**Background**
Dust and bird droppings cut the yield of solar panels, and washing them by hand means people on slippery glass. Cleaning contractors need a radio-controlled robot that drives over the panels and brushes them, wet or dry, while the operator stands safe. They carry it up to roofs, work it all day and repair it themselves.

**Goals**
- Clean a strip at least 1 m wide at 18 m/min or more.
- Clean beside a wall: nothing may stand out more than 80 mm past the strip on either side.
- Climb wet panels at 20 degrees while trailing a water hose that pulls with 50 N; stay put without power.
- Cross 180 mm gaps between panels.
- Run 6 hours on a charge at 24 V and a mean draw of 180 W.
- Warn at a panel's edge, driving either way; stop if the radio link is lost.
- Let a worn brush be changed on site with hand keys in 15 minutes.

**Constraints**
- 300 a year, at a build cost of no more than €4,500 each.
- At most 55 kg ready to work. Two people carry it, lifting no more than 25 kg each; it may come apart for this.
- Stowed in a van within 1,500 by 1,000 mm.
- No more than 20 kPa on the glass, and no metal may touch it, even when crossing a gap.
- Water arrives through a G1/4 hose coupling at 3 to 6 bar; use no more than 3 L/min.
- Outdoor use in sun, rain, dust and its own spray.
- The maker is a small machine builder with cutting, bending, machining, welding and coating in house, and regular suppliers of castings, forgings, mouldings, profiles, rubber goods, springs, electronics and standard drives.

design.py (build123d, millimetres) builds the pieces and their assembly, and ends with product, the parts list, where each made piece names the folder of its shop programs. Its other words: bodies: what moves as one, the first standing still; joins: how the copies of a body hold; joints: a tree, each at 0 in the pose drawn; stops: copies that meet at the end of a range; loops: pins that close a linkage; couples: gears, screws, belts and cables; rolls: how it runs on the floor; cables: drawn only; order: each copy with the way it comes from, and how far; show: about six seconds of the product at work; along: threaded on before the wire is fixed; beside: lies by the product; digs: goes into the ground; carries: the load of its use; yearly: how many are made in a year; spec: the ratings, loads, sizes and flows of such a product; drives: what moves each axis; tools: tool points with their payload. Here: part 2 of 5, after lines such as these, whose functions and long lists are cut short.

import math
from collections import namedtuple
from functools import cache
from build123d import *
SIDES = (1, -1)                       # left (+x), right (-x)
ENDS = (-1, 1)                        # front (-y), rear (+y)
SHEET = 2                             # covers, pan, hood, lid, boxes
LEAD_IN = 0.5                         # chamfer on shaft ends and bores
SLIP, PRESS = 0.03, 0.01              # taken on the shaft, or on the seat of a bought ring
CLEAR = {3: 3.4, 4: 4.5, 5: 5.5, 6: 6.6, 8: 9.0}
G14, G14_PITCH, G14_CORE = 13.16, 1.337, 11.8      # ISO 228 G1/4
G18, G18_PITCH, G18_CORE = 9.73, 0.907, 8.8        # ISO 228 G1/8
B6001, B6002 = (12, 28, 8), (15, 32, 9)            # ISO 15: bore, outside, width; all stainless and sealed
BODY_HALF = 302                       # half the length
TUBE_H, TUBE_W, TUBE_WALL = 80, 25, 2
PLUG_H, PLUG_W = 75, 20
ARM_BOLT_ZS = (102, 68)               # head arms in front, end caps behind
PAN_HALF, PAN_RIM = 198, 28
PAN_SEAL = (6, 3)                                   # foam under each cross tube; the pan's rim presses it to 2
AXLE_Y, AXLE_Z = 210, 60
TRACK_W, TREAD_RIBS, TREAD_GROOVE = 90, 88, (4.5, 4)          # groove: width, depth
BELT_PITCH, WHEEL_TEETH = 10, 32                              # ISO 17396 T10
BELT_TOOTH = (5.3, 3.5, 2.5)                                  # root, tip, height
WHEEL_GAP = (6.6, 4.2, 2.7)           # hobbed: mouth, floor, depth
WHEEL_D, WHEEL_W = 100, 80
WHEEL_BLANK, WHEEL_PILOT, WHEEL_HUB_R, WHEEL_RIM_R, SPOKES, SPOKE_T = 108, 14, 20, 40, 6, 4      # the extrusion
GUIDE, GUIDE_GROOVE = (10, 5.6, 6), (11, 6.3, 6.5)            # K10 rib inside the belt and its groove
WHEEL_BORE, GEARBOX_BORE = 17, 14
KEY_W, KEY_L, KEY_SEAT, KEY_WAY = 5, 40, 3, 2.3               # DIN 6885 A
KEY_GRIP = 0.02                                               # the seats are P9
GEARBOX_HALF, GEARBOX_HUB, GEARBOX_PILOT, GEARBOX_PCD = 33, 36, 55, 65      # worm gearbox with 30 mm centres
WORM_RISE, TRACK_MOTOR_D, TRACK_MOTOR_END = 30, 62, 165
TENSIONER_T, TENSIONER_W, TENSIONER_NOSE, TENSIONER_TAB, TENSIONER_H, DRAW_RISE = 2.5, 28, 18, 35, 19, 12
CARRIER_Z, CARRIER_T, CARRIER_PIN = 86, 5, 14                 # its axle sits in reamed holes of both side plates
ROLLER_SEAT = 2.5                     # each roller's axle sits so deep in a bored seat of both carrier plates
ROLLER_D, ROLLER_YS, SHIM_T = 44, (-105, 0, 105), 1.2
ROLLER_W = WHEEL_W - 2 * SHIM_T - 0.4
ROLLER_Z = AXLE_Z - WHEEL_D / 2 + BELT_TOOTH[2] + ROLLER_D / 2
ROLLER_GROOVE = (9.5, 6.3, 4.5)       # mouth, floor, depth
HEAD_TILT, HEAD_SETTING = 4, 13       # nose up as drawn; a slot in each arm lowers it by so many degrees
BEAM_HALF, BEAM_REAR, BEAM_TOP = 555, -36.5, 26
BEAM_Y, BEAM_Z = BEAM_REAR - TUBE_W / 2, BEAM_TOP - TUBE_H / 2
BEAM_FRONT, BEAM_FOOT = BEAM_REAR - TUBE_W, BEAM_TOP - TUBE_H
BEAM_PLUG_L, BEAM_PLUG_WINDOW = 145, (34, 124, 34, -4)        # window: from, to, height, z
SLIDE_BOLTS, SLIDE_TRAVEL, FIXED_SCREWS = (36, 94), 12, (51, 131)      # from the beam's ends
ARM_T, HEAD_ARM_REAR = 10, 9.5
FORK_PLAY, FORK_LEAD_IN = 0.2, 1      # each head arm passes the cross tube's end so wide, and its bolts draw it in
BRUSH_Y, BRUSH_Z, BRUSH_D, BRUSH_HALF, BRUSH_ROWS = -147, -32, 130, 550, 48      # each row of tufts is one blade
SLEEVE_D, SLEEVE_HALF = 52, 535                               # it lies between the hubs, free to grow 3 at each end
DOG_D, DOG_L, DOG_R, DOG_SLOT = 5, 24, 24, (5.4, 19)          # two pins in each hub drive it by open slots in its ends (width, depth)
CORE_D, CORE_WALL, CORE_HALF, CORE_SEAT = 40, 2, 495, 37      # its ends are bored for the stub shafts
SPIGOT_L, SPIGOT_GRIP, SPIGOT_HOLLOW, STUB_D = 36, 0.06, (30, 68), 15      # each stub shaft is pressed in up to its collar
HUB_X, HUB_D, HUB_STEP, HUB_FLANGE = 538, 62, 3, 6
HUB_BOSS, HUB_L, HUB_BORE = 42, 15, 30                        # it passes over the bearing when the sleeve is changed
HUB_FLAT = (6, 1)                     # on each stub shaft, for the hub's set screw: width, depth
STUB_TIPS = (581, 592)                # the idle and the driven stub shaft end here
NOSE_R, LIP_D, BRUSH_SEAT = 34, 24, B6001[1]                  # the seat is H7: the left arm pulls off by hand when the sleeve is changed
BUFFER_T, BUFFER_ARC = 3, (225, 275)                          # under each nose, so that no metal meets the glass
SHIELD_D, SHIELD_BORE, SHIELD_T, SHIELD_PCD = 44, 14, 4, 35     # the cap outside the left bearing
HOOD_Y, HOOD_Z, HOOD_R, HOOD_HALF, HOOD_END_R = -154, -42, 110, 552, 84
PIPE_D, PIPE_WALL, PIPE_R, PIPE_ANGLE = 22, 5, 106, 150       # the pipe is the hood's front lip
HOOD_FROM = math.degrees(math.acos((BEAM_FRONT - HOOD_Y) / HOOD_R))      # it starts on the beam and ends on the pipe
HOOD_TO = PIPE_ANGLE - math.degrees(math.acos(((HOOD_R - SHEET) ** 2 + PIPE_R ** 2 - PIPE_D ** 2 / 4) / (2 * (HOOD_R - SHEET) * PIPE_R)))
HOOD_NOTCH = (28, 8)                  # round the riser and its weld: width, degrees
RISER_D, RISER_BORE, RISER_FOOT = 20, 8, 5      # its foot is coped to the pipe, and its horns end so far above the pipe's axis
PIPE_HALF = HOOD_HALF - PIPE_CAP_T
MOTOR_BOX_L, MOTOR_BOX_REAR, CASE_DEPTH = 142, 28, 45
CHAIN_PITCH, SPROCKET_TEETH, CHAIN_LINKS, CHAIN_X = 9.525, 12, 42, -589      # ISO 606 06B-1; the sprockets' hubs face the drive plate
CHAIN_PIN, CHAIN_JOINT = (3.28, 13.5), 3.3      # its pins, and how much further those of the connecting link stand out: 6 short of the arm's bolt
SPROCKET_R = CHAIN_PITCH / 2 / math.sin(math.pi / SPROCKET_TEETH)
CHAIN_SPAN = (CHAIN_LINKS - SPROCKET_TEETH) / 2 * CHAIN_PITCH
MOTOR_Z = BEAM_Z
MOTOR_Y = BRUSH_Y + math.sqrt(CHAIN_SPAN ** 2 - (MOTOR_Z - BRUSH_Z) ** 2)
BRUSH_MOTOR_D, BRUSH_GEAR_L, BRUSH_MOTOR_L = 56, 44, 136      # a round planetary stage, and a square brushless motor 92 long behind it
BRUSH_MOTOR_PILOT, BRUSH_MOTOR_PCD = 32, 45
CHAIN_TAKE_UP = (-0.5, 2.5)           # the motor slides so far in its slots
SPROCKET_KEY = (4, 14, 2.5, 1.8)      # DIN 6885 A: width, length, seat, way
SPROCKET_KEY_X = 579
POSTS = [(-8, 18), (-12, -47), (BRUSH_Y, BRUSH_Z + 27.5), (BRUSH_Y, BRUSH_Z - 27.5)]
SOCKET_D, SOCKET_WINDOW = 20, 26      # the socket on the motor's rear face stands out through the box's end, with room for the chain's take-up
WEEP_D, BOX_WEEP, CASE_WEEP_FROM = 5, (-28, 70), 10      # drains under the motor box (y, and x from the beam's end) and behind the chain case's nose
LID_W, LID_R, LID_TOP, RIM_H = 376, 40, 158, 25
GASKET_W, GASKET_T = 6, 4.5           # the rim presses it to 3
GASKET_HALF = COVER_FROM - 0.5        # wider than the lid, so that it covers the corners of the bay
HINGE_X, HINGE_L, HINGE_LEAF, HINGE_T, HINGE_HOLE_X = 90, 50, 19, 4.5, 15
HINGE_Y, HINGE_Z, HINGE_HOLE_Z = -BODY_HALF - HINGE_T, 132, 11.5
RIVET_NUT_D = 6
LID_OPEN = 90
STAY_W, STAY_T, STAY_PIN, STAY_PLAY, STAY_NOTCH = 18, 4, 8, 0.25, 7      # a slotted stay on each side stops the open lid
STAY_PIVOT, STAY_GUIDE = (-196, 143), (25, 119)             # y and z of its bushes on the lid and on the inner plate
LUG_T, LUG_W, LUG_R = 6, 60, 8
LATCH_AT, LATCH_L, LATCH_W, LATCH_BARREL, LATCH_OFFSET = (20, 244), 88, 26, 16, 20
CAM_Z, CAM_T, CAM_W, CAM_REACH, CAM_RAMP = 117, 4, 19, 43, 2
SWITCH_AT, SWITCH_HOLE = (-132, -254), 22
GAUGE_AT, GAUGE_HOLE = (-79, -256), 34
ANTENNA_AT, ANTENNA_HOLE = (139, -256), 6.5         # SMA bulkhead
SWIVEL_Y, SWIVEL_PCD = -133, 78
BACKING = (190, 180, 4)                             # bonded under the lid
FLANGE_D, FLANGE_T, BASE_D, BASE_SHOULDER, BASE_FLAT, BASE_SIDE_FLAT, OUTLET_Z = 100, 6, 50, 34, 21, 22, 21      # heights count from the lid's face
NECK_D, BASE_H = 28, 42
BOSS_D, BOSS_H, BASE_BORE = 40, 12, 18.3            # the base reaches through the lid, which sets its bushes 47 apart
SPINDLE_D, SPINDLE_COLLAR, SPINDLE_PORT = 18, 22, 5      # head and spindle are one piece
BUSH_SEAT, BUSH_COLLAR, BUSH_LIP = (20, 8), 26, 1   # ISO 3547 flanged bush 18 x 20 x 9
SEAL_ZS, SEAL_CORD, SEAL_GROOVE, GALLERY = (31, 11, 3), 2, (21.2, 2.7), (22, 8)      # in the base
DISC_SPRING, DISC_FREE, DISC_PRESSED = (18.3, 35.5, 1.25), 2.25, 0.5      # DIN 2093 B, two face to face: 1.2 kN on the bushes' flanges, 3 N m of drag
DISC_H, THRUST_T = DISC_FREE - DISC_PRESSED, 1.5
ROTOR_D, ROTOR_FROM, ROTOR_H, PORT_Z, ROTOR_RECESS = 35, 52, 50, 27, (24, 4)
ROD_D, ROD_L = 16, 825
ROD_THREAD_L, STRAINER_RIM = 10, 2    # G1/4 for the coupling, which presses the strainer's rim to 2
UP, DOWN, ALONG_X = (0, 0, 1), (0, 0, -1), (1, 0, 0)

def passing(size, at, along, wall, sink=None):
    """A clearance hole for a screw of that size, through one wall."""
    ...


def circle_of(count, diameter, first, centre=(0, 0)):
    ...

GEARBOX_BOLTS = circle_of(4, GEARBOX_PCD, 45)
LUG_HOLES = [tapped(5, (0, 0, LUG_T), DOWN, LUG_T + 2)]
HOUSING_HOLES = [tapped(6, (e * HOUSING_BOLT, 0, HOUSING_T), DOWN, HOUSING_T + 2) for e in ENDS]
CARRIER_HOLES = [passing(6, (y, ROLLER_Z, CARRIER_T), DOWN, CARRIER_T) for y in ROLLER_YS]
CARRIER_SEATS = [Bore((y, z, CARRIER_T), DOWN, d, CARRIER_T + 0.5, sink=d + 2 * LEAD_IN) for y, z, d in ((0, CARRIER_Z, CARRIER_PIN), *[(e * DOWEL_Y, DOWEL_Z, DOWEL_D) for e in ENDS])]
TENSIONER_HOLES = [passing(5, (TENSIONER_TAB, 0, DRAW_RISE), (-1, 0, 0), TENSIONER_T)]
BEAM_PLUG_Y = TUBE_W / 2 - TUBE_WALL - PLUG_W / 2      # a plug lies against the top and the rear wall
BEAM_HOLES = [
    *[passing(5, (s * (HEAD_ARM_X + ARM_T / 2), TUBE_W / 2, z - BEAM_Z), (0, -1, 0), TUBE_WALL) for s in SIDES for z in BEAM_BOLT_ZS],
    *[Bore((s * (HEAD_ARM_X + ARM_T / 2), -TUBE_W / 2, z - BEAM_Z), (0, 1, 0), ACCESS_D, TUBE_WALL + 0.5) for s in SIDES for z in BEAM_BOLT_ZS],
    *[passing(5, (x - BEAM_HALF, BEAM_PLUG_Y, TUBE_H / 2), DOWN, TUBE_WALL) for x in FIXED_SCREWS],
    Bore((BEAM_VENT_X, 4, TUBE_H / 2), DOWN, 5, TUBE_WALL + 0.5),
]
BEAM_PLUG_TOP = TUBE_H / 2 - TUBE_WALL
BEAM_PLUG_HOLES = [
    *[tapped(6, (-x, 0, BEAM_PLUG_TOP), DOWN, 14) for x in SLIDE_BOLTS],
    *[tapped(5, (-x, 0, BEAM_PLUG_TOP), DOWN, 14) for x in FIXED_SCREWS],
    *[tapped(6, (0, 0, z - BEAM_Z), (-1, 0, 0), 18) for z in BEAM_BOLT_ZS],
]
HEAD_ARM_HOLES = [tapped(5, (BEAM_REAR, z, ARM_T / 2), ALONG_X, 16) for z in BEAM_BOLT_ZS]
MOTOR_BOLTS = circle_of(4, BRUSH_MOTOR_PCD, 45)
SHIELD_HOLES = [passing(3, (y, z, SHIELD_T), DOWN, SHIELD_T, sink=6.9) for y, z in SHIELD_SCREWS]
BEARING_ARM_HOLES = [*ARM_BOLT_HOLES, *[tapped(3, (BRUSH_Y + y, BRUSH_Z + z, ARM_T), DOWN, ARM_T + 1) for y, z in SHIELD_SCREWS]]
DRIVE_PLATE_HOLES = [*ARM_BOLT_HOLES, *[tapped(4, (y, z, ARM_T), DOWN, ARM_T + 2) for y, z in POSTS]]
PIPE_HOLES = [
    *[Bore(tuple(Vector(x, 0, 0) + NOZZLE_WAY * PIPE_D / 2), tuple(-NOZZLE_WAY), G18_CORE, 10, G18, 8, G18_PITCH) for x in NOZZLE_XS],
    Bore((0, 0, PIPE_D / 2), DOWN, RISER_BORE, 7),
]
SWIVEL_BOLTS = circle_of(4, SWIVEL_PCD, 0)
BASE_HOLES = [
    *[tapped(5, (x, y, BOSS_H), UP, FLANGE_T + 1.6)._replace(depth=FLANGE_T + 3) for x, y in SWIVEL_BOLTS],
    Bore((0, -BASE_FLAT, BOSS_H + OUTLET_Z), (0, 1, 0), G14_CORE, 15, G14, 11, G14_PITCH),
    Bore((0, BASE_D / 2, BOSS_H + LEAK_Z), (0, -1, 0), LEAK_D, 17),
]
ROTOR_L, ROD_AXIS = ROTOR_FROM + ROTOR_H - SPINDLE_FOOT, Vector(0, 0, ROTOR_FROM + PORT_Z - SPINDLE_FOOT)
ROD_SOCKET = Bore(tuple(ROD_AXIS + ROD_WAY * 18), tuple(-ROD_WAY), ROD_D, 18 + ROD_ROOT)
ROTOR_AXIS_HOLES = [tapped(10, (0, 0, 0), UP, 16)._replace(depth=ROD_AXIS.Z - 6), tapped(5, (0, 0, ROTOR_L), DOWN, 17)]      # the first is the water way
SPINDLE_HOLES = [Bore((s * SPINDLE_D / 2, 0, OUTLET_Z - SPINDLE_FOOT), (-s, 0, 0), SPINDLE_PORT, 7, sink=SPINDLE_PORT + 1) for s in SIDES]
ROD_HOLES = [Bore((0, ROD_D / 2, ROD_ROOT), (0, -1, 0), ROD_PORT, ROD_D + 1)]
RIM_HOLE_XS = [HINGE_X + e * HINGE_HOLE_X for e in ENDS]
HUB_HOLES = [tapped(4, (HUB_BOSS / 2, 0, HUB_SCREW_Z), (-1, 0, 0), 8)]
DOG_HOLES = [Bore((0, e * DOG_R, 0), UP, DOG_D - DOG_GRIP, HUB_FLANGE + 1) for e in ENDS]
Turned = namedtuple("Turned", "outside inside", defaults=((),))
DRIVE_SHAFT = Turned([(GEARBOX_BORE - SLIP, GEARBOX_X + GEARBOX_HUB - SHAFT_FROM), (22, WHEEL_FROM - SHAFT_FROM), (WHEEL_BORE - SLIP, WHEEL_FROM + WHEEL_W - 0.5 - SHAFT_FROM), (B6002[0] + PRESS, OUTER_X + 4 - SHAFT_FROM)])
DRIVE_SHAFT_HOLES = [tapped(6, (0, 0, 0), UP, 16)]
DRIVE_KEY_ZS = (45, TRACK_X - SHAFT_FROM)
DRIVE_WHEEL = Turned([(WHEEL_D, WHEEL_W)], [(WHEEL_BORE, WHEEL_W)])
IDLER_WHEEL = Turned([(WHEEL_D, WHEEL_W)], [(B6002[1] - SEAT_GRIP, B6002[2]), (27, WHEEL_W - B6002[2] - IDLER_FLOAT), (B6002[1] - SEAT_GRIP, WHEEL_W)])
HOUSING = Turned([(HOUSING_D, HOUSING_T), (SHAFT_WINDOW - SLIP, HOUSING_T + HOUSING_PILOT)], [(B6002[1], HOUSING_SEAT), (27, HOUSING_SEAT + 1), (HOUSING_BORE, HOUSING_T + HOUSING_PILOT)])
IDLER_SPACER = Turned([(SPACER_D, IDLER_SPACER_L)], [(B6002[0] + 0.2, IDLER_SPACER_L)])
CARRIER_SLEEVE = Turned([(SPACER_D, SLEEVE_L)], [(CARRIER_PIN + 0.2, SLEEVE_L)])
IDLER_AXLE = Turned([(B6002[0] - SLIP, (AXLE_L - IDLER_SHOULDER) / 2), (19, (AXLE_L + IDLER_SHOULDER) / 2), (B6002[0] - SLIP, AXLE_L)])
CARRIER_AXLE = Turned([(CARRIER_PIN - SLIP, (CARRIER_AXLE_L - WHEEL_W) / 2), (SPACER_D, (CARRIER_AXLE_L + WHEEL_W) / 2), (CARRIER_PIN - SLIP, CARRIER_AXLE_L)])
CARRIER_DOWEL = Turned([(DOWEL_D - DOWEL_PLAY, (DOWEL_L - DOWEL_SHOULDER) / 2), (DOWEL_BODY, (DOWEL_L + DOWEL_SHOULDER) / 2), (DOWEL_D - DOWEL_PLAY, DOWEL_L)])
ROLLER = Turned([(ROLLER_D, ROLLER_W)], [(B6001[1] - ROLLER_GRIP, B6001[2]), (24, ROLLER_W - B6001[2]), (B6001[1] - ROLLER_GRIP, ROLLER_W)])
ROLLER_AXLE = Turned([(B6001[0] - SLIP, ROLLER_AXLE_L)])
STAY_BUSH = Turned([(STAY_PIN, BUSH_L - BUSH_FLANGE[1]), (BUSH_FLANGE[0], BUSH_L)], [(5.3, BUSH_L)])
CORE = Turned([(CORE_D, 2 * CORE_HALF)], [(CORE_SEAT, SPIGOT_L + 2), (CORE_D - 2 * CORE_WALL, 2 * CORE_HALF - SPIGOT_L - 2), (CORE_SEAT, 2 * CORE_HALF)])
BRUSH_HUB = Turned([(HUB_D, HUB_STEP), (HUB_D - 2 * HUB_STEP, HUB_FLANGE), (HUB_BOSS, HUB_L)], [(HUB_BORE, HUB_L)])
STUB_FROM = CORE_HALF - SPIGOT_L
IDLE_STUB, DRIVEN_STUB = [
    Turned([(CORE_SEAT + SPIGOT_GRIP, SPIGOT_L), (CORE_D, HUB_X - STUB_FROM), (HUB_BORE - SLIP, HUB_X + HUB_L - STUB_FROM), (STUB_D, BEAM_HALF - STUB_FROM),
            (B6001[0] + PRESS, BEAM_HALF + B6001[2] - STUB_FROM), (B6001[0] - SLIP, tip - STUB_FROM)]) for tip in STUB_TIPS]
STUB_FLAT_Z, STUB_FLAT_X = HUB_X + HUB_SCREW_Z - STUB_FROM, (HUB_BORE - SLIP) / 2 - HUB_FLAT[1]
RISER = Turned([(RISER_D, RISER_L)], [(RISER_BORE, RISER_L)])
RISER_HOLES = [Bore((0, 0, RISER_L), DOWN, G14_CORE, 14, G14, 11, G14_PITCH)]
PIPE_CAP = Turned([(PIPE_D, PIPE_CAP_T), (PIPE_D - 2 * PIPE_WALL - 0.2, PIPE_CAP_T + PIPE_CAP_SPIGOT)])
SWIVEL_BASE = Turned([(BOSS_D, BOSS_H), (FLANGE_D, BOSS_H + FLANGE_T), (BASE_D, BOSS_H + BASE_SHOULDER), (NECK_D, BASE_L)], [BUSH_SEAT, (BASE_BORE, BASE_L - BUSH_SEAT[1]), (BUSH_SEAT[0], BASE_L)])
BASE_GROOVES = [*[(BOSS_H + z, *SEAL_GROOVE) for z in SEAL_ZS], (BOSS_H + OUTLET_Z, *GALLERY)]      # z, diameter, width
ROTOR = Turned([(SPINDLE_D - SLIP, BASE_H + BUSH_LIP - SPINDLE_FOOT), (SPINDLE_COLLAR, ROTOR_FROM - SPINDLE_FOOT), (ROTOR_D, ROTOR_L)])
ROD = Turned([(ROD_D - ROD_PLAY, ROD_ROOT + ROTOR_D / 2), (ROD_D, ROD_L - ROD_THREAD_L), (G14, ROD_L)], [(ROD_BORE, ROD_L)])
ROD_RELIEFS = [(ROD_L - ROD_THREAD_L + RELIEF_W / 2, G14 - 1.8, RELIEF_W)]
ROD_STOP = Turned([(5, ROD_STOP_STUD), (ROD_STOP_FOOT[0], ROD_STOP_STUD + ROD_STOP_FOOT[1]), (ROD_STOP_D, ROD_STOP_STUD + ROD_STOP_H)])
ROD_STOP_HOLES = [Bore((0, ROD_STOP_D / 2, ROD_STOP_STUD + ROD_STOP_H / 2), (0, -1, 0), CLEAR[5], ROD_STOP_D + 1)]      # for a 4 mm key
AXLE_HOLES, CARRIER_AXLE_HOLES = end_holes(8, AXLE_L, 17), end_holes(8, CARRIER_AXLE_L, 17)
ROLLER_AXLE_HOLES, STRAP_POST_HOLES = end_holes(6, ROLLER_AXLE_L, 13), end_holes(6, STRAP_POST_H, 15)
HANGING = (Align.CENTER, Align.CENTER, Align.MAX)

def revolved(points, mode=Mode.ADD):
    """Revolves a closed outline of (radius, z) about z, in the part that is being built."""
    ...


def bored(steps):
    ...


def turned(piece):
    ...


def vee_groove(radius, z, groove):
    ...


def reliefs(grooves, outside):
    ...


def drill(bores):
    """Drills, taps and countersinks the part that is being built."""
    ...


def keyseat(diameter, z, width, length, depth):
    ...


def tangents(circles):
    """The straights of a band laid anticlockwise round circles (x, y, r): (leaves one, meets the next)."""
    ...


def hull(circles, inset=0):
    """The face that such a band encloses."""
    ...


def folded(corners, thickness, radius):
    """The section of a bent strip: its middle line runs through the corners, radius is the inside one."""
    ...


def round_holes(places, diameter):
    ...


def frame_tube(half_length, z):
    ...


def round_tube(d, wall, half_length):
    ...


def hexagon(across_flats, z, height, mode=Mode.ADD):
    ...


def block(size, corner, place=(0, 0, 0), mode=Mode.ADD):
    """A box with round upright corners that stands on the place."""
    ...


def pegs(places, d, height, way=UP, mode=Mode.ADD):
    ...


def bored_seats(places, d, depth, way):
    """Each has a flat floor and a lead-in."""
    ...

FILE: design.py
# ================================================================ made pieces: tracks
def wheel_void(k):
    """Corners of the opening between two spokes."""
    half = math.pi / SPOKES
    hub = WHEEL_HUB_R * math.tan(half) - SPOKE_T / 2 / math.cos(half)
    rim = half - math.asin(SPOKE_T / 2 / WHEEL_RIM_R)
    corners = [(WHEEL_HUB_R, hub), (WHEEL_HUB_R, -hub), *[(WHEEL_RIM_R * math.cos(t), WHEEL_RIM_R * math.sin(t)) for t in (-rim, 0, rim)]]
    return [tuple(Vector(*p).rotate(Axis.Z, 360 * k / SPOKES))[:2] for p in corners]


VOID_R = 3


def wheel_blank(d):
    with BuildSketch() as voids:
        for k in range(SPOKES):
            Polygon(*wheel_void(k), align=None)
        fillet(voids.vertices(), VOID_R)
    with BuildSketch() as blank:
        Circle(d / 2)
        add(voids.sketch, mode=Mode.SUBTRACT)
    return blank.sketch


@cache
def wheel_section():
    mouth, floor, depth = WHEEL_GAP
    rim = WHEEL_D / 2
    with BuildSketch() as section:
        add(wheel_blank(WHEEL_D))
        with PolarLocations(0, WHEEL_TEETH):
            Polygon((rim - depth, -floor / 2), (rim, -mouth / 2), (rim + 1, 0), (rim, mouth / 2), (rim - depth, floor / 2), align=None, mode=Mode.SUBTRACT)
    return section.sketch


def make_drive_wheel():
    with BuildPart() as wheel:
        extrude(wheel_section(), WHEEL_W)
        vee_groove(WHEEL_D / 2, WHEEL_W / 2, GUIDE_GROOVE)
        bored(DRIVE_WHEEL.inside)
        Box(WHEEL_BORE / 2 + KEY_WAY, KEY_W, WHEEL_W, align=(Align.MIN, Align.CENTER, Align.MIN), mode=Mode.SUBTRACT)
    return wheel.part


def make_idler_wheel():
    with BuildPart() as wheel:
        extrude(wheel_section(), WHEEL_W)
        vee_groove(WHEEL_D / 2, WHEEL_W / 2, GUIDE_GROOVE)
        bored(IDLER_WHEEL.inside)
    return wheel.part


DRIVE_KEYSEATS = [(d, z, KEY_W - KEY_GRIP, KEY_L, KEY_SEAT) for d, z in zip((GEARBOX_BORE, WHEEL_BORE), DRIVE_KEY_ZS)]


def make_drive_shaft():
    with BuildPart() as shaft:
        turned(DRIVE_SHAFT)
        drill(DRIVE_SHAFT_HOLES)
        for seat in DRIVE_KEYSEATS:
            keyseat(*seat)
    return shaft.part


def make_bearing_housing():
    with BuildPart() as housing:
        turned(HOUSING)
        drill(HOUSING_HOLES)
    return housing.part


def make_idler_spacer():
    with BuildPart() as spacer:
        turned(IDLER_SPACER)
    return spacer.part


def make_idler_axle():
    with BuildPart() as axle:
        turned(IDLER_AXLE)
        drill(AXLE_HOLES)
    return axle.part


TENSIONER_WALL = TENSIONER_TAB - TENSIONER_T / 2
TENSIONER_LINE = [(TENSIONER_W / 2 - TENSIONER_NOSE, TENSIONER_T / 2), (TENSIONER_WALL, TENSIONER_T / 2), (TENSIONER_WALL, TENSIONER_H)]


def make_tensioner():
    t = TENSIONER_T
    with BuildPart() as tensioner:
        with BuildSketch(Plane.XZ):
            add(folded(TENSIONER_LINE, t, t))
        extrude(amount=TENSIONER_W / 2, both=True)
        pegs([(TENSIONER_LINE[0][0], 0, 0)], TENSIONER_W, t)
        pegs([(0, 0, 0)], CLEAR[8], t, mode=Mode.SUBTRACT)
        drill(TENSIONER_HOLES)
    return tensioner.part


CARRIER_OUTLINE = [(ROLLER_YS[0], ROLLER_Z, 12), (ROLLER_YS[-1], ROLLER_Z, 12), (0, CARRIER_Z, 16)]


def make_carrier_plate():
    """The seats face the rollers. It has a hole for the dowel on both sides, so that it serves turned round."""
    with BuildPart() as plate:
        extrude(hull(CARRIER_OUTLINE), CARRIER_T)
        drill(CARRIER_HOLES + CARRIER_SEATS)
        bored_seats([hole.at for hole in CARRIER_HOLES], B6001[0], ROLLER_SEAT, DOWN)
    return plate.part


def make_carrier_axle():
    with BuildPart() as axle:
        turned(CARRIER_AXLE)
        drill(CARRIER_AXLE_HOLES)
    return axle.part


def make_carrier_dowel():
    with BuildPart() as dowel:
        turned(CARRIER_DOWEL)
    return dowel.part


def make_carrier_sleeve():
    with BuildPart() as sleeve:
        turned(CARRIER_SLEEVE)
    return sleeve.part


def make_road_roller():
    with BuildPart() as roller:
        turned(ROLLER)
        vee_groove(ROLLER_D / 2, ROLLER_W / 2, ROLLER_GROOVE)
    return roller.part


def make_roller_axle():
    with BuildPart() as axle:
        turned(ROLLER_AXLE)
        drill(ROLLER_AXLE_HOLES)
    return axle.part


# ================================================================ made pieces: brush head
SLIDE_SLOTS = [(BEAM_HALF - x + SLIDE_TRAVEL / 2, BEAM_PLUG_Y) for x in SLIDE_BOLTS]


def make_head_beam():
    with BuildPart() as beam:
        frame_tube(BEAM_HALF, 0)
        drill(BEAM_HOLES)
        with BuildSketch(Plane.XY.offset(TUBE_H / 2)):
            with Locations(*SLIDE_SLOTS):
                SlotCenterToCenter(SLIDE_TRAVEL, CLEAR[6])
        extrude(amount=-TUBE_WALL, mode=Mode.SUBTRACT)
    return beam.part


def make_beam_plug():
    start, end, height, z = BEAM_PLUG_WINDOW
    with BuildPart() as plug:
        with BuildSketch(Plane.XZ):
            with Locations((0, BEAM_PLUG_TOP)):
                Rectangle(BEAM_PLUG_L, PLUG_H, align=Align.MAX)
            with Locations((-(start + end) / 2, z)):
                SlotOverall(end - start, height, mode=Mode.SUBTRACT)
        extrude(amount=PLUG_W / 2, both=True)
        drill(BEAM_PLUG_HOLES)
    return plug.part


def head_arm_blank():
    with BuildSketch() as blank:
        with Locations((BEAM_REAR, BEAM_FOOT)):
            Rectangle(HEAD_ARM_REAR - BEAM_REAR, TUBE_H, align=Align.MIN)
        fillet(blank.vertices().group_by(Axis.X)[-1], 2)
    return blank.sketch


SETTING_R = ARM_BOLT_ZS[0] - ARM_BOLT_ZS[1]
SETTING_ENDS = [tuple(Vector(0, -SETTING_R).rotate(Axis.Z, a))[:2] for a in (HEAD_TILT - HEAD_SETTING, HEAD_TILT)]
HEAD_ARM_PIVOT = [passing(6, (0, 0, ARM_T), DOWN, ARM_T)._replace(d=6.2)]


def make_head_arm():
    with BuildPart() as arm:
        extrude(head_arm_blank(), ARM_T)
        with BuildSketch():
            SlotCenterPoint((Vector(*SETTING_ENDS[0]) + Vector(*SETTING_ENDS[1])) / 2, SETTING_ENDS[1], CLEAR[6])
        extrude(amount=ARM_T, mode=Mode.SUBTRACT)
        with BuildSketch(Plane.XZ):
            with Locations((HEAD_ARM_REAR, 0), (HEAD_ARM_REAR, ARM_T)):
                RegularPolygon(FORK_LEAD_IN, 4)
        extrude(amount=TUBE_H, both=True, mode=Mode.SUBTRACT)
        drill(HEAD_ARM_PIVOT + HEAD_ARM_HOLES)
    return arm.part


CORNER_R = 2 * SHEET
NOSE = (BRUSH_Y, BRUSH_Z, NOSE_R)
KINK = (BEAM_FRONT, BEAM_TOP - CORNER_R, CORNER_R)
ARM_OUTLINE = [(BEAM_REAR - 1, BEAM_TOP - 1, 1), KINK, NOSE, (BEAM_REAR - 1, BEAM_FOOT + 1, 1)]
CASE_OUTLINE = [(MOTOR_BOX_REAR - CORNER_R, BEAM_TOP - CORNER_R, CORNER_R), KINK, NOSE, (MOTOR_BOX_REAR - CORNER_R, BEAM_FOOT + CORNER_R, CORNER_R)]
CASE_SEAM = 0.4


def bearing_seat(face, way):
    """The seat opens toward the brush; a lip behind it stops the outer ring."""
    pegs([(BRUSH_Y, BRUSH_Z, face)], LIP_D, ARM_T, (0, 0, way), Mode.SUBTRACT)
    bored_seats([(BRUSH_Y, BRUSH_Z, face)], BRUSH_SEAT, B6001[2], (0, 0, way))


def make_bearing_arm():
    with BuildPart() as arm:
        extrude(hull(ARM_OUTLINE), ARM_T)
        bearing_seat(0, 1)
        drill(BEARING_ARM_HOLES)
    return arm.part


def bearing_cap_blank():
    with BuildSketch() as blank:
        Circle(SHIELD_D / 2)
        Circle(SHIELD_BORE / 2, mode=Mode.SUBTRACT)
    return blank.sketch


def make_bearing_cap():
    with BuildPart() as cap:
        extrude(bearing_cap_blank(), SHIELD_T)
        drill(SHIELD_HOLES)
    return cap.part


def motor_slots(places, width):
    with Locations(*[(MOTOR_Y + y + sum(CHAIN_TAKE_UP) / 2, MOTOR_Z + z) for y, z in places]):
        SlotCenterToCenter(CHAIN_TAKE_UP[1] - CHAIN_TAKE_UP[0], width, mode=Mode.SUBTRACT)


def drive_plate_blank():
    with BuildSketch() as blank:
        add(hull(CASE_OUTLINE))
        motor_slots([(0, 0)], BRUSH_MOTOR_PILOT + 0.4)
    return blank.sketch


def make_drive_plate():
    with BuildPart() as plate:
        with BuildSketch():
            add(drive_plate_blank())
            motor_slots(MOTOR_BOLTS, CLEAR[5])
        extrude(amount=ARM_T)
        bearing_seat(ARM_T, -1)
        drill(DRIVE_PLATE_HOLES)
    return plate.part


def make_case_face():
    with BuildPart() as face:
        with BuildSketch():
            add(hull(CASE_OUTLINE))
            round_holes(POSTS, CLEAR[4])
        extrude(amount=SHEET)
    return face.part


CASE_FLOOR = [Vector(*p) for p in tangents([(y, z, r - SHEET / 2) for y, z, r in CASE_OUTLINE])[2]]      # the middle of the lower wall, from the nose back
CASE_ALONG = (CASE_FLOOR[1] - CASE_FLOOR[0]).normalized()
CASE_WEEP, CASE_DOWN = CASE_FLOOR[0] + CASE_ALONG * CASE_WEEP_FROM, CASE_ALONG.rotate(Axis.Z, -90)


def make_case_wrap():
    with BuildPart() as wrap:
        with BuildSketch():
            add(hull(CASE_OUTLINE))
            add(hull(CASE_OUTLINE, SHEET), mode=Mode.SUBTRACT)
            with Locations((MOTOR_BOX_REAR, BEAM_Z)):
                Rectangle(4 * SHEET, CASE_SEAM, mode=Mode.SUBTRACT)
        extrude(amount=CASE_DEPTH)
        pegs([CASE_WEEP + Vector(0, 0, CASE_DEPTH / 2) - CASE_DOWN * SHEET], WEEP_D, 2 * SHEET, CASE_DOWN, Mode.SUBTRACT)
    return wrap.part


MOTOR_BOX_LINE = [(BEAM_REAR, BEAM_TOP - SHEET / 2), (MOTOR_BOX_REAR - SHEET / 2, BEAM_TOP - SHEET / 2), (MOTOR_BOX_REAR - SHEET / 2, BEAM_FOOT + SHEET / 2), (BEAM_REAR, BEAM_FOOT + SHEET / 2)]


def make_motor_box():
    with BuildPart() as box:
        extrude(folded(MOTOR_BOX_LINE, SHEET, SHEET), MOTOR_BOX_L, dir=UP)
        pegs([(BOX_WEEP[0], BEAM_FOOT, BOX_WEEP[1])], WEEP_D, SHEET, (0, 1, 0), Mode.SUBTRACT)
    return box.part


def make_motor_box_end():
    with BuildPart() as end:
        with BuildSketch() as blank:
            with Locations((BEAM_REAR, BEAM_FOOT)):
                Rectangle(MOTOR_BOX_REAR - BEAM_REAR, TUBE_H, align=Align.MIN)
            fillet(blank.vertices().group_by(Axis.X)[-1], CORNER_R)
            round_holes([(MOTOR_Y + sum(CHAIN_TAKE_UP) / 2, MOTOR_Z)], SOCKET_WINDOW)
        extrude(amount=SHEET)
    return end.part


def hood_arc(start, end, inner, outer):
    """A piece of a ring about the hood's axis, between two angles."""
    with BuildSketch() as arc:
        with BuildLine():
            rims = [CenterArc((0, 0), r, start, end - start) for r in (inner, outer)]
            Line(rims[0] @ 0, rims[1] @ 0)
            Line(rims[0] @ 1, rims[1] @ 1)
        make_face()
    return arc.sketch


def make_hood():
    with BuildPart() as hood:
        extrude(hood_arc(HOOD_FROM, HOOD_TO, HOOD_R - SHEET, HOOD_R), HOOD_HALF, both=True)
        extrude(hood_arc(HOOD_TO - HOOD_NOTCH[1], HOOD_TO + 1, HOOD_R - 2 * SHEET, HOOD_R + SHEET), HOOD_NOTCH[0] / 2, both=True, mode=Mode.SUBTRACT)
    return hood.part


def make_hood_end():
    """A crescent that stiffens the hood and covers the spray pipe's cap; it holds no water."""
    with BuildPart() as end:
        with BuildSketch():
            add(hood_arc(HOOD_FROM - 6, PIPE_ANGLE, HOOD_END_R, HOOD_R))
            with Locations((BEAM_FRONT - HOOD_Y, 0)):
                Rectangle(HOOD_R, 2 * HOOD_R, align=(Align.MIN, Align.CENTER), mode=Mode.SUBTRACT)
            lobe_r = (PIPE_R + PIPE_D / 2 + 0.5 - HOOD_END_R) / 2
            with PolarLocations(HOOD_END_R + lobe_r, 1, PIPE_ANGLE):
                Circle(lobe_r)
        extrude(amount=SHEET)
    return end.part


def make_spray_pipe():
    with BuildPart() as pipe:
        round_tube(PIPE_D, PIPE_WALL, PIPE_HALF)
        drill(PIPE_HOLES)
    return pipe.part


def make_pipe_cap():
    with BuildPart() as cap:
        turned(PIPE_CAP)
    return cap.part


def make_riser():
    """Its saddle lies on the pipe all round, so that the seam is an open fillet."""
    with BuildPart() as riser:
        turned(RISER)
        pegs([(-RISER_D, 0, -RISER_FOOT)], PIPE_D, 2 * RISER_D, ALONG_X, Mode.SUBTRACT)
        drill(RISER_HOLES)
    return riser.part


def make_brush_core():
    with BuildPart() as core:
        turned(CORE)
    return core.part


def make_brush_hub():
    with BuildPart() as hub:
        turned(BRUSH_HUB)
        drill(HUB_HOLES + DOG_HOLES)
    return hub.part

def stub_shaft(piece):
    turned(piece)
    pegs([(0, 0, 0)], *SPIGOT_HOLLOW, mode=Mode.SUBTRACT)
    with Locations((STUB_FLAT_X, 0, STUB_FLAT_Z)):
        Box(HUB_BORE, HUB_BORE, HUB_FLAT[0], align=(Align.MIN, Align.CENTER, Align.CENTER), mode=Mode.SUBTRACT)


def make_idle_stub_shaft():
    with BuildPart() as shaft:
        stub_shaft(IDLE_STUB)
    return shaft.part


STUB_KEYSEAT = (B6001[0], SPROCKET_KEY_X - STUB_FROM, SPROCKET_KEY[0] - KEY_GRIP, *SPROCKET_KEY[1:3])


def make_driven_stub_shaft():
    with BuildPart() as shaft:
        stub_shaft(DRIVEN_STUB)
        keyseat(*STUB_KEYSEAT)
    return shaft.part


# ================================================================ made pieces: lid and swivel
def make_lid_top():
    with BuildPart() as top:
        with BuildSketch():
            RectangleRounded(LID_W, 2 * BODY_HALF, LID_R)
            round_holes([(x, y + SWIVEL_Y) for x, y in SWIVEL_BOLTS], CLEAR[5])
            for place, d in ((SWITCH_AT, SWITCH_HOLE + 0.3), (GAUGE_AT, GAUGE_HOLE + 0.3), (LATCH_AT, LATCH_BARREL + 0.3), (ANTENNA_AT, ANTENNA_HOLE), ((0, SWIVEL_Y), BOSS_D + 0.5)):
                round_holes([place], d)
        extrude(amount=SHEET)
    return top.part


RIM_LINE = [(0, SHEET / 2 - BODY_HALF), (LID_W / 2 - SHEET / 2, SHEET / 2 - BODY_HALF), (LID_W / 2 - SHEET / 2, BODY_HALF - SHEET / 2), (0, BODY_HALF - SHEET / 2)]      # two halves that meet in front and behind


def make_lid_rim():
    """Half of the rim; the other half is the same piece turned over."""
    with BuildPart() as rim:
        extrude(folded(RIM_LINE, SHEET, LID_R - SHEET), RIM_H / 2, both=True)
        pegs([(x, -BODY_HALF, 0) for x in RIM_HOLE_XS], CLEAR[4], SHEET, (0, 1, 0), Mode.SUBTRACT)
    return rim.part


def make_lid_gasket():
    with BuildPart() as gasket:
        with BuildSketch():
            RectangleRounded(2 * GASKET_HALF, 2 * BODY_HALF, LID_R)
            RectangleRounded(LID_W - 2 * GASKET_W, 2 * (BODY_HALF - GASKET_W), LID_R - GASKET_W, mode=Mode.SUBTRACT)
        extrude(amount=GASKET_T)
    return gasket.part


def lug_blank():
    top = LID_TOP - SHEET - STAY_PIVOT[1]
    with BuildSketch() as blank:
        add(hull([(0, 0, LUG_R), (LUG_W / 2 - 2, top - 2, 2), (2 - LUG_W / 2, top - 2, 2)]))
    return blank.sketch


def make_stay_lug():
    with BuildPart() as lug:
        extrude(lug_blank(), LUG_T)
        drill(LUG_HOLES)
    return lug.part


STAY_SHUT = Vector(*STAY_GUIDE) - Vector(*STAY_PIVOT)
STAY_OPEN = Vector(*STAY_GUIDE) - Vector(HINGE_Y, HINGE_Z) - (Vector(*STAY_PIVOT) - Vector(HINGE_Y, HINGE_Z)).rotate(Axis.Z, LID_OPEN)


def make_lid_stay():
    """It turns about the origin. The end of its slot stops the lid, and the notch there drops over the bush."""
    near, far, slot = STAY_SHUT.length - 3, STAY_OPEN.length - STAY_PLAY / 2, STAY_PIN + STAY_PLAY
    with BuildPart() as stay:
        with BuildSketch():
            for start, width, mode in ((0, STAY_W, Mode.ADD), (near, slot, Mode.SUBTRACT)):
                SlotCenterPoint(((start + far) / 2, 0), (far, 0), width, mode=mode)
                SlotCenterPoint((far, STAY_NOTCH / 2), (far, STAY_NOTCH), width, mode=mode)
            round_holes([(0, 0)], slot)
        extrude(amount=STAY_T)
    return stay.part


def make_stay_bush():
    with BuildPart() as bush:
        turned(STAY_BUSH)
    return bush.part


def make_backing_plate():
    with BuildPart() as plate:
        with BuildSketch():
            RectangleRounded(*BACKING[:2], 12)
            round_holes(SWIVEL_BOLTS, CLEAR[5])
            round_holes([(0, 0)], BOSS_D + 0.5)
        extrude(amount=BACKING[2])
    return plate.part


BASE_FLAT_FROM = BOSS_H + FLANGE_T + 1
BASE_FLATS = {-90: BASE_FLAT, 0: BASE_SIDE_FLAT, 180: BASE_SIDE_FLAT}      # the way it faces: how far from the axis


def make_swivel_base():
    with BuildPart() as base:
        turned(SWIVEL_BASE)
        for z, d, width in BASE_GROOVES:
            pegs([(0, 0, z - width / 2)], d, width, mode=Mode.SUBTRACT)
        with Locations(*[Rot(0, 0, angle) * Pos(flat, 0, BASE_FLAT_FROM) for angle, flat in BASE_FLATS.items()]):
            Box(BASE_D, BASE_D, BASE_H, align=(Align.MIN, Align.CENTER, Align.MIN), mode=Mode.SUBTRACT)
        drill(BASE_HOLES)
    return base.part


def make_swivel_head():
    with BuildPart() as head:
        turned(ROTOR)
        pegs([(0, 0, ROTOR_L)], *ROTOR_RECESS, DOWN, Mode.SUBTRACT)
        drill([*ROTOR_AXIS_HOLES, *SPINDLE_HOLES, ROD_SOCKET])
    return head.part


def make_hose_rod():
    with BuildPart() as rod:
        turned(ROD)
        reliefs(ROD_RELIEFS, ROD_D)
        drill(ROD_HOLES)
    return rod.part


def make_rod_stop():
    """Its stud fits the cover screw's thread."""
    with BuildPart() as stop:
        turned(ROD_STOP)
        drill(ROD_STOP_HOLES)
    return stop.part


# ================================================================ bought: fasteners, bearings, seals
SOCKET_HEAD = {4: (7, 3), 5: (8.5, 4), 6: (10, 5), 8: (13, 6)}                  # ISO 4762: head, key
BUTTON_HEAD = {3: (5.7, 1.65, 2), 4: (7.6, 2.2, 2.5), 5: (9.5, 2.75, 3), 6: (10.5, 3.3, 4), 8: (14, 4.4, 5), 10: (17.5, 5.5, 6)}      # ISO 7380: head, height, key


def shank(d, length):
    return [(d / 2, -length + 0.5), (d / 2 - 0.5, -length), (0, -length)]


@cache
def make_socket_screw(d, length):
    head, key = SOCKET_HEAD[d]
    with BuildPart() as screw:
        revolved([(0, d), (head / 2 - d / 12, d), (head / 2, 0.9 * d), (head / 2, 0), (d / 2, 0), *shank(d, length)])
        hexagon(key, 0.45 * d, d, Mode.SUBTRACT)
    return screw.part


@cache
def make_button_screw(d, length):
    head, height, key = BUTTON_HEAD[d]
    with BuildPart() as screw:
        with BuildSketch(Plane.XZ):
            with BuildLine():
                Polyline((head / 2, 0.15 * height), (head / 2, 0), (d / 2, 0), *shank(d, length), (0, height), (0.2 * head, height))
                RadiusArc((0.2 * head, height), (head / 2, 0.15 * height), 0.55 * head)
            make_face()
        revolve(axis=Axis.Z)
        hexagon(key, 0.4 * height, height, Mode.SUBTRACT)
    return screw.part


@cache
def make_countersunk_screw(d, length):
    with BuildPart() as screw:
        revolved([(0, 0), (1.12 * d, 0), (d / 2, -0.62 * d), *shank(d, length)])
        hexagon(BUTTON_HEAD[d][2], -0.44 * d, d, Mode.SUBTRACT)
    return screw.part


HEXAGON_HEAD = (8, 3.5)               # ISO 4017 M5: across flats, height


def make_hexagon_screw(length):
    flats, height = HEXAGON_HEAD
    with BuildPart() as screw:
        revolved([(0, 0), (2.5, 0), *shank(5, length)])
        hexagon(flats, 0, height)
        revolved([(flats / 2, height), (flats / 2 + 1, height - 0.6), (flats / 2 + 1, height)], Mode.SUBTRACT)
    return screw.part


def make_pan_screw(length):
    """ISO 7045 M3."""
    with BuildPart() as screw:
        revolved([(0, 2.4), (1.6, 2.4), (2.8, 1.1), (2.8, 0), (1.5, 0), *shank(3, length)])
        with Locations((0, 0, 2.4)):
            Box(3, 0.7, 2.8, mode=Mode.SUBTRACT)
            Box(0.7, 3, 2.8, mode=Mode.SUBTRACT)
    return screw.part


def make_strap_knob():
    """DIN 6336 star knob 32, with an M6 x 16 stud."""
    with BuildPart() as knob:
        with BuildSketch(Plane.XY.offset(10)):
            Circle(16)
            with PolarLocations(19, 7):
                Circle(6, mode=Mode.SUBTRACT)
        extrude(amount=10)
        revolved([(0, 10), (9, 10), (7, 0), (3, 0), *shank(6, 16)])
    return knob.part


@cache
def make_ring(bore, outside, height):
    """A washer or a shim."""
    with BuildPart() as ring:
        revolved([(bore / 2, 0), (outside / 2, 0), (outside / 2, height), (bore / 2, height)])
    return ring.part


def make_panel_nut(thread, across_flats, height):
    with BuildPart() as nut:
        hexagon(across_flats, 0, height)
        pegs([(0, 0, 0)], thread, height, mode=Mode.SUBTRACT)
    return nut.part


def make_lock_nut():
    """ISO 10511 M4."""
    with BuildPart() as nut:
        hexagon(7, 0, 3.2)
        pegs([(0, 0, 3.2)], 6.5, 1.5)
        pegs([(0, 0, 0)], 4, 5, mode=Mode.SUBTRACT)
    return nut.part


def make_rivet_nut():
    with BuildPart() as nut:
        revolved([(2, 0), (RIVET_NUT_D / 2 + 0.5, 0), (RIVET_NUT_D / 2, -0.5), (RIVET_NUT_D / 2, -9), (2, -9)])
    return nut.part


def make_case_post():
    with BuildPart() as post:
        revolved([(0, CASE_DEPTH - 10), (2, CASE_DEPTH - 10), (2, CASE_DEPTH), (3.5, CASE_DEPTH), (3.5, 0), (2, 0), *shank(4, 8)])
    return post.part


def make_key(width, length):
    """DIN 6885 A, lying along z on the floor of its seat, which faces +x."""
    with BuildPart() as key:
        with BuildSketch(Plane.YZ):
            SlotOverall(length, width, rotation=90)
        extrude(amount=width)
    return key.part


def make_drive_dog():
    """ISO 2338."""
    with BuildPart() as pin:
        turned(Turned([(DOG_D, DOG_L)]))
    return pin.part


@cache
def make_inner_ring(size):
    bore, outside, width = size
    with BuildPart() as ring:
        rim = (bore + 0.32 * (outside - bore)) / 2
        revolved([(bore / 2 + 0.3, 0), (rim, 0), (rim, width), (bore / 2 + 0.3, width), (bore / 2, width - 0.3), (bore / 2, 0.3)])
    return ring.part


@cache
def make_outer_ring(size):
    """With its rubber seals, which lie a little below the faces."""
    bore, outside, width = size
    seal, rim, r = (bore + 0.32 * (outside - bore)) / 2 + 0.05, (outside - 0.3 * (outside - bore)) / 2, outside / 2
    with BuildPart() as ring:
        revolved([(seal, 0.3), (rim, 0.3), (rim, 0), (r - 0.3, 0), (r, 0.3), (r, width - 0.3), (r - 0.3, width), (rim, width), (rim, width - 0.3), (seal, width - 0.3)])
    return ring.part


def make_o_ring():
    with BuildPart() as ring:
        Torus((SPINDLE_D + SEAL_CORD) / 2, SEAL_CORD / 2)
    return ring.part


def make_swivel_bush():
    """As pressed in; its flange stands on z = 0."""
    bore, outside, depth = SPINDLE_D / 2 + 0.02, BUSH_SEAT[0] / 2 + 0.03, BUSH_SEAT[1]
    with BuildPart() as bush:
        revolved([(bore, -depth), (outside - 0.3, -depth), (outside, LEAD_IN - depth), (outside, 0), (BUSH_COLLAR / 2, 0), (BUSH_COLLAR / 2, BUSH_LIP), (bore + 0.3, BUSH_LIP), (bore, BUSH_LIP - 0.3)])
    return bush.part


def make_disc_spring():
    """As fitted; its inner edge stands on z = 0."""
    bore, outside, thickness = DISC_SPRING
    with BuildPart() as spring:
        revolved([(bore / 2, 0), (bore / 2 + 0.5, 0), (outside / 2, DISC_H - thickness), (outside / 2, DISC_H), (outside / 2 - 0.5, DISC_H), (bore / 2, thickness)])
    return spring.part


def make_pan_seal():
    with BuildPart() as seal:
        Box(2 * PAN_HALF, *PAN_SEAL, align=HANGING)
    return seal.part


def make_nose_buffer():
    with BuildPart() as buffer:
        extrude(hood_arc(*BUFFER_ARC, NOSE_R, NOSE_R + BUFFER_T), ARM_T, dir=UP)
    return buffer.part


def make_grommet(hole, bore):
    """For a 2 mm wall that lies from z = 0 down. It is slit, and is put round the lead after the plug has passed."""
    r, lip = hole / 2, hole / 2 + 1
    with BuildPart() as grommet:
        revolved([(bore / 2, 1.5), (lip + 0.5, 1.5), (lip + 1, 0), (r, 0), (r, -SHEET), (lip, -SHEET), (r, -SHEET - 1.5), (bore / 2, -SHEET - 1.5)])
    return grommet.part


# ================================================================ bought: drives and brush
def along_track(count):
    """Places at even steps round the belt's pitch line, laid on its inner face, x pointing outward."""
    pitch_r = BELT_PITCH * WHEEL_TEETH / math.tau
    half, places = 2 * AXLE_Y + math.pi * pitch_r, []
    for k in range(count // 2):
        s = k * half / (count // 2)
        turn = max(s - 2 * AXLE_Y, 0) / pitch_r
        place = Pos(min(s, 2 * AXLE_Y) - AXLE_Y, 0) * Rot(0, 0, math.degrees(turn) - 90) * Pos(WHEEL_D / 2, 0)
        places += [place, Rot(0, 0, 180) * place]
    return places


def make_track():
    root, tip, height = BELT_TOOTH
    thickness, inner = AXLE_Z - WHEEL_D / 2, WHEEL_D / 2
    with BuildPart() as track:
        with BuildSketch():
            SlotCenterToCenter(2 * AXLE_Y, 2 * AXLE_Z)
            SlotCenterToCenter(2 * AXLE_Y, WHEEL_D, mode=Mode.SUBTRACT)
            with Locations(*along_track(4 * AXLE_Y // BELT_PITCH + WHEEL_TEETH)):
                Polygon((-height, -tip / 2), (0, -root / 2), (1, 0), (0, root / 2), (-height, tip / 2), align=None)
            with Locations(*[p * Pos(thickness, 0) for p in along_track(TREAD_RIBS)]):
                Rectangle(2 * TREAD_GROOVE[1], TREAD_GROOVE[0], mode=Mode.SUBTRACT)
        extrude(amount=TRACK_W / 2, both=True)
        with BuildSketch():
            SlotCenterToCenter(2 * AXLE_Y, 2 * inner + 2)
            SlotCenterToCenter(2 * AXLE_Y, 2 * (inner - GUIDE[2]), mode=Mode.SUBTRACT)
        extrude(amount=GUIDE[1] / 2, both=True)
    return track.part


def make_track_gearmotor():
    """The output axis is z, the motor lies toward +x."""
    with BuildPart() as unit:
        with BuildSketch():
            Circle(38)
            with Locations((0, WORM_RISE)):
                RectangleRounded(84, 44, 8)
        extrude(amount=25, both=True)
        Cylinder(37.5, 2 * GEARBOX_HALF)
        Cylinder((GEARBOX_PILOT - SLIP) / 2, 2 * GEARBOX_HALF + 5)
        with BuildSketch(Plane.YZ.offset(42)):
            with Locations((WORM_RISE, 0)):
                RectangleRounded(TRACK_MOTOR_D + 2, TRACK_MOTOR_D + 2, 8)
        extrude(amount=9)
        pegs([(51, WORM_RISE, 0)], TRACK_MOTOR_D - 2, TRACK_MOTOR_END - 51, ALONG_X)
        pegs([(TRACK_MOTOR_END - 22, WORM_RISE, 0)], TRACK_MOTOR_D, 22, ALONG_X)
        pegs([(TRACK_MOTOR_END, WORM_RISE, 0)], 14, 8, ALONG_X)
        Cylinder(12.55, 2 * GEARBOX_HUB, mode=Mode.SUBTRACT)
        for s in SIDES:
            pegs([(x, y, s * GEARBOX_HALF) for x, y in GEARBOX_BOLTS], 6, 14, (0, 0, -s), Mode.SUBTRACT)
    return unit.part


def make_track_gearmotor_output():
    with BuildPart() as sleeve:
        Cylinder(12.5, 2 * GEARBOX_HUB)
        Cylinder(GEARBOX_BORE / 2, 2 * GEARBOX_HUB, mode=Mode.SUBTRACT)
        Box(GEARBOX_BORE / 2 + KEY_WAY, KEY_W, 2 * GEARBOX_HUB, align=(Align.MIN, Align.CENTER, Align.CENTER), mode=Mode.SUBTRACT)
    return sleeve.part


def make_brush_gearmotor():
    """The mounting face is z = 0, the shaft points to -z."""
    r, pilot, flange = BRUSH_MOTOR_D / 2, (BRUSH_MOTOR_PILOT - SLIP) / 2, 10
    with BuildPart() as unit:
        revolved([(6.05, 20), (6.05, -3), (pilot - LEAD_IN, -3), (pilot, -2.5), (pilot, 0), (r, 0), (r, BRUSH_GEAR_L), (0, BRUSH_GEAR_L), (0, 20)])
        with BuildSketch(Plane.XY.offset(BRUSH_GEAR_L)) as stator:
            Rectangle(BRUSH_MOTOR_D, BRUSH_MOTOR_D)
            chamfer(stator.vertices(), 8)
        extrude(amount=BRUSH_MOTOR_L - BRUSH_GEAR_L)
        for z in (BRUSH_GEAR_L, BRUSH_MOTOR_L - flange):
            block((BRUSH_MOTOR_D, BRUSH_MOTOR_D, flange), 4, (0, 0, z))
        pegs([(x, y, 0) for x, y in MOTOR_BOLTS], 5, 12, mode=Mode.SUBTRACT)
    return unit.part


def make_brush_gearmotor_shaft():
    width, length, seat, _ = SPROCKET_KEY
    with BuildPart() as shaft:
        pegs([(0, 0, BEAM_HALF - STUB_TIPS[1])], B6001[0] - SLIP, STUB_TIPS[1] - BEAM_HALF + 19.9)
        with Locations((B6001[0] / 2 - seat, 0, BEAM_HALF - SPROCKET_KEY_X)):
            add(make_key(width, length))
    return shaft.part


SPROCKET_D, SPROCKET_T, SPROCKET_L, SPROCKET_HUB, SET_SCREW_Z = 40, 5.3, 25, 25, 10


def make_sprocket():
    """The teeth lie about z = 0, the hub toward +z."""
    r = SPROCKET_R
    with BuildPart() as sprocket:
        with BuildSketch():
            Circle(SPROCKET_D / 2)
            with PolarLocations(r, SPROCKET_TEETH):
                Circle(3.25, mode=Mode.SUBTRACT)
                Polygon((-1.8, -2.7), (3, -5.6), (3, 5.6), (-1.8, 2.7), align=None, mode=Mode.SUBTRACT)
        extrude(amount=SPROCKET_T / 2, both=True)
        pegs([(0, 0, 0)], SPROCKET_HUB, SPROCKET_L - SPROCKET_T / 2)
        Cylinder(B6001[0] / 2, 2 * SPROCKET_L, mode=Mode.SUBTRACT)
        Box(B6001[0] / 2 + SPROCKET_KEY[3], SPROCKET_KEY[0], 2 * SPROCKET_L, align=(Align.MIN, Align.CENTER, Align.CENTER), mode=Mode.SUBTRACT)
        pegs([(0, 0, SET_SCREW_Z)], 4, SPROCKET_HUB / 2, (0, 1, 0), Mode.SUBTRACT)
    return sprocket.part


def make_set_screw(length):
    """ISO 4026 M4."""
    with BuildPart() as screw:
        revolved([(0, 0), (2, 0), *shank(4, length)])
        hexagon(2, -1.5, 2, Mode.SUBTRACT)
    return screw.part


def make_chain():
    """From the brush axis along +x to the motor. The connecting link stands where it passes the arm's lower bolt, its clip toward +z."""
    links = round(CHAIN_SPAN / CHAIN_PITCH)
    half = [(k * CHAIN_PITCH, -SPROCKET_R) for k in range(links)] + circle_of(SPROCKET_TEETH, 2 * SPROCKET_R, -90, (CHAIN_SPAN, 0))[:SPROCKET_TEETH // 2]
    pins = half + [(CHAIN_SPAN - x, -y) for x, y in half]
    with BuildPart() as chain:
        with BuildSketch(Plane.XY.offset(2.9), Plane.XY.offset(-5.4)):
            with Locations((CHAIN_SPAN / 2, 0)):
                SlotCenterToCenter(CHAIN_SPAN, 2 * SPROCKET_R + 5)
                SlotCenterToCenter(CHAIN_SPAN, 2 * SPROCKET_R - 6, mode=Mode.SUBTRACT)
            with Locations(*pins):
                Circle(4.1)
        extrude(amount=2.5)
        pegs([(x, y, -3) for x, y in pins], 6.35, 6)
        pegs([(x, y, -CHAIN_PIN[1] / 2) for x, y in pins], *CHAIN_PIN)
        joint = pins[10:12]
        pegs([(x, y, 0) for x, y in joint], CHAIN_PIN[0], CHAIN_PIN[1] / 2 + CHAIN_JOINT)
        with BuildSketch(Plane.XY.offset(CHAIN_PIN[1] / 2)):
            with Locations(((joint[0][0] + joint[1][0]) / 2, -SPROCKET_R)):
                SlotCenterToCenter(CHAIN_PITCH, 7)
        extrude(amount=0.8)
    return chain.part


def make_bristle_sleeve():
    """Rows of tufts on a plastic tube; they splay out over the hubs. The slots in the tube's ends are flared, so that they find the dogs."""
    root, tip = SLEEVE_D / 2, BRUSH_D / 2
    with BuildPart() as sleeve:
        with BuildSketch():
            Circle(tip)
            with PolarLocations(0, BRUSH_ROWS, 180 / BRUSH_ROWS):
                Polygon((root, -0.4), (tip + 1, -1.8), (tip + 1, 1.8), (root, 0.4), align=None, mode=Mode.SUBTRACT)
            Circle(CORE_D / 2 + 0.1, mode=Mode.SUBTRACT)
        extrude(amount=BRUSH_HALF, both=True)
        for s in SIDES:
            revolved([(0, s * SLEEVE_HALF), (HUB_D / 2 + 1, s * SLEEVE_HALF), (tip - 4, s * BRUSH_HALF), (0, s * BRUSH_HALF)], Mode.SUBTRACT)
        half, floor, flare = DOG_SLOT[0] / 2, SLEEVE_HALF - DOG_SLOT[1], 2
        with BuildSketch(Plane.XZ):
            with PolarLocations(0, 2):
                Polygon((half, floor), (half, SLEEVE_HALF - flare), (half + flare, SLEEVE_HALF), (-half - flare, SLEEVE_HALF), (-half, SLEEVE_HALF - flare), (-half, floor), align=None)
        extrude(amount=DOG_R + DOG_D / 2 + 1, both=True, mode=Mode.SUBTRACT)
    return sleeve.part


# ================================================================ bought: water fittings and lid furniture
NOZZLE_STUD, NOZZLE_ORIFICE = 6.5, 0.6


def make_nozzle():
    with BuildPart() as nozzle:
        revolved([(0, -NOZZLE_STUD), (G18 / 2, -NOZZLE_STUD), (G18 / 2, 0), (5.5, 0), (5.5, 14), (4.5, 15), (0, 15)])
        hexagon(13, 0, 5)
        pegs([(0, 0, -NOZZLE_STUD)], 5, NOZZLE_STUD + 12, mode=Mode.SUBTRACT)
        pegs([(0, 0, 0)], NOZZLE_ORIFICE, 15, mode=Mode.SUBTRACT)
        with Locations((0, 0, 15)):
            Box(12, 1.2, 3, mode=Mode.SUBTRACT)
    return nozzle.part


ELBOW_STUD_H, ELBOW_KNEE = 6, 24


def make_elbow_stud():
    with BuildPart() as stud:
        hexagon(19, 0, ELBOW_STUD_H)
        pegs([(0, 0, -9)], G14, 9)
        pegs([(0, 0, ELBOW_STUD_H)], 13, 9)
        pegs([(0, 0, -9)], 8, 18 + ELBOW_STUD_H, mode=Mode.SUBTRACT)
    return stud.part


def make_elbow():
    """For 12 mm tube; the mouth faces +y."""
    knee, rear = (0, 0, ELBOW_KNEE), (0, 1, 0)
    with BuildPart() as elbow:
        pegs([(0, 0, 0)], 21, 11)
        pegs([(0, 0, 0)], 17, ELBOW_KNEE)
        with Locations(knee):
            Sphere(9)
        pegs([knee], 17.5, 14, rear)
        pegs([(0, 11, ELBOW_KNEE)], 21, 17, rear)
        pegs([(0, 28, ELBOW_KNEE)], 15, 2, rear)
        pegs([(0, 30, ELBOW_KNEE)], 21, 2, rear)
        pegs([(-3, 13, ELBOW_KNEE - 12)], 7, 6, ALONG_X)
        pegs([(-12, 13, ELBOW_KNEE - 12)], 5, 24, ALONG_X)
        with BuildSketch(Plane.YZ) as rib:
            with Locations((-10, 10)):
                Rectangle(22, ELBOW_KNEE, align=Align.MIN)
            fillet(rib.vertices().group_by(Axis.Y)[-1].sort_by(Axis.X)[0], 6)
        extrude(amount=1.5, both=True)
        pegs([(0, 0, 0)], 8, ELBOW_KNEE + 4, mode=Mode.SUBTRACT)
        pegs([(0, 0, 0)], 13, 9, mode=Mode.SUBTRACT)
        pegs([knee], 7.5, 12, rear, Mode.SUBTRACT)
        pegs([(0, 12, ELBOW_KNEE)], 12, 20, rear, Mode.SUBTRACT)
    return elbow.part


OUTLET_L = 15


def make_outlet():
    with BuildPart() as outlet:
        hexagon(21, 0, 10)
        pegs([(0, 0, -9)], G14, 9)
        pegs([(0, 0, 10)], 20.5, OUTLET_L - 10)
        pegs([(0, 0, -9)], 8, 12, mode=Mode.SUBTRACT)
        pegs([(0, 0, 2)], 12, OUTLET_L, mode=Mode.SUBTRACT)
        pegs([(0, 0, OUTLET_L)], 15, 7, DOWN, Mode.SUBTRACT)
    return outlet.part


def make_outlet_collet():
    with BuildPart() as collet:
        revolved([(6, -7), (7.5, -7), (7.5, 2), (10, 2), (10, 4), (9, 5), (6, 5)])
    return collet.part


def make_hose_coupling():
    with BuildPart() as coupling:
        revolved([(G14 / 2, 0), (12, 0), (13, 1), (13, 3), (12, 4), (12, 12), (11, 13), (11, 29), (8.5, 30), (8.5, 36), (12, 38), (12, 46), (10, 48), (6, 48), (6, 30), (4, 30), (4, 12), (G14 / 2, 12)])
        hexagon(23, 15, 13)
        pegs([(0, 0, 0)], 8, 30, mode=Mode.SUBTRACT)
    return coupling.part


def make_hose_strainer():
    with BuildPart() as strainer:
        revolved([(2.8, -30), (3, -30), (3, 0), (6, 0), (6, STRAINER_RIM + 0.4), (2.8, STRAINER_RIM + 0.4)])
    return strainer.part


def make_hinge_leaf(way):
    """The pin lies along x; the leaf reaches up (1, middle knuckle) or down (-1, outer knuckles and pin)."""
    middle = HINGE_L / 2
    with BuildPart() as leaf:
        with BuildSketch(Plane.XZ):
            with Locations((0, way * HINGE_LEAF / 2)):
                RectangleRounded(HINGE_L, HINGE_LEAF, 2)
        extrude(amount=-HINGE_T)
        pegs([(-HINGE_L / 2, 0, 0)], 2 * HINGE_T - 0.2, HINGE_L, ALONG_X)
        if way > 0:
            pegs([(-HINGE_L / 2, 0, 0), (middle / 2 - 0.1, 0, 0)], 2 * HINGE_T + 4, middle / 2 + 0.1, ALONG_X, Mode.SUBTRACT)
            pegs([(-HINGE_L / 2, 0, 0)], 4.1, HINGE_L, ALONG_X, Mode.SUBTRACT)
        else:
            pegs([(-middle / 2, 0, 0)], 2 * HINGE_T + 4, middle, ALONG_X, Mode.SUBTRACT)
            pegs([(-HINGE_L / 2, 0, 0)], 4, HINGE_L, ALONG_X)
        drill([passing(4, (e * HINGE_HOLE_X, 0, way * HINGE_HOLE_Z), (0, 1, 0), HINGE_T, sink=9) for e in ENDS])
    return leaf.part


LATCH_PLATE_T, LATCH_DEPTH = 2, LID_TOP - CAM_Z - CAM_T


def make_latch_body():
    with BuildPart() as body:
        with BuildSketch():
            with Locations((-LATCH_OFFSET + 4, 0)):
                SlotOverall(LATCH_L, LATCH_W)
        extrude(amount=LATCH_PLATE_T)
        chamfer(body.edges().group_by(Axis.Z)[-1], 0.8)
        pegs([(0, 0, 0)], LATCH_BARREL, LATCH_DEPTH - 0.2, DOWN)
        Cylinder(5.05, 3 * LATCH_DEPTH, mode=Mode.SUBTRACT)
    return body.part
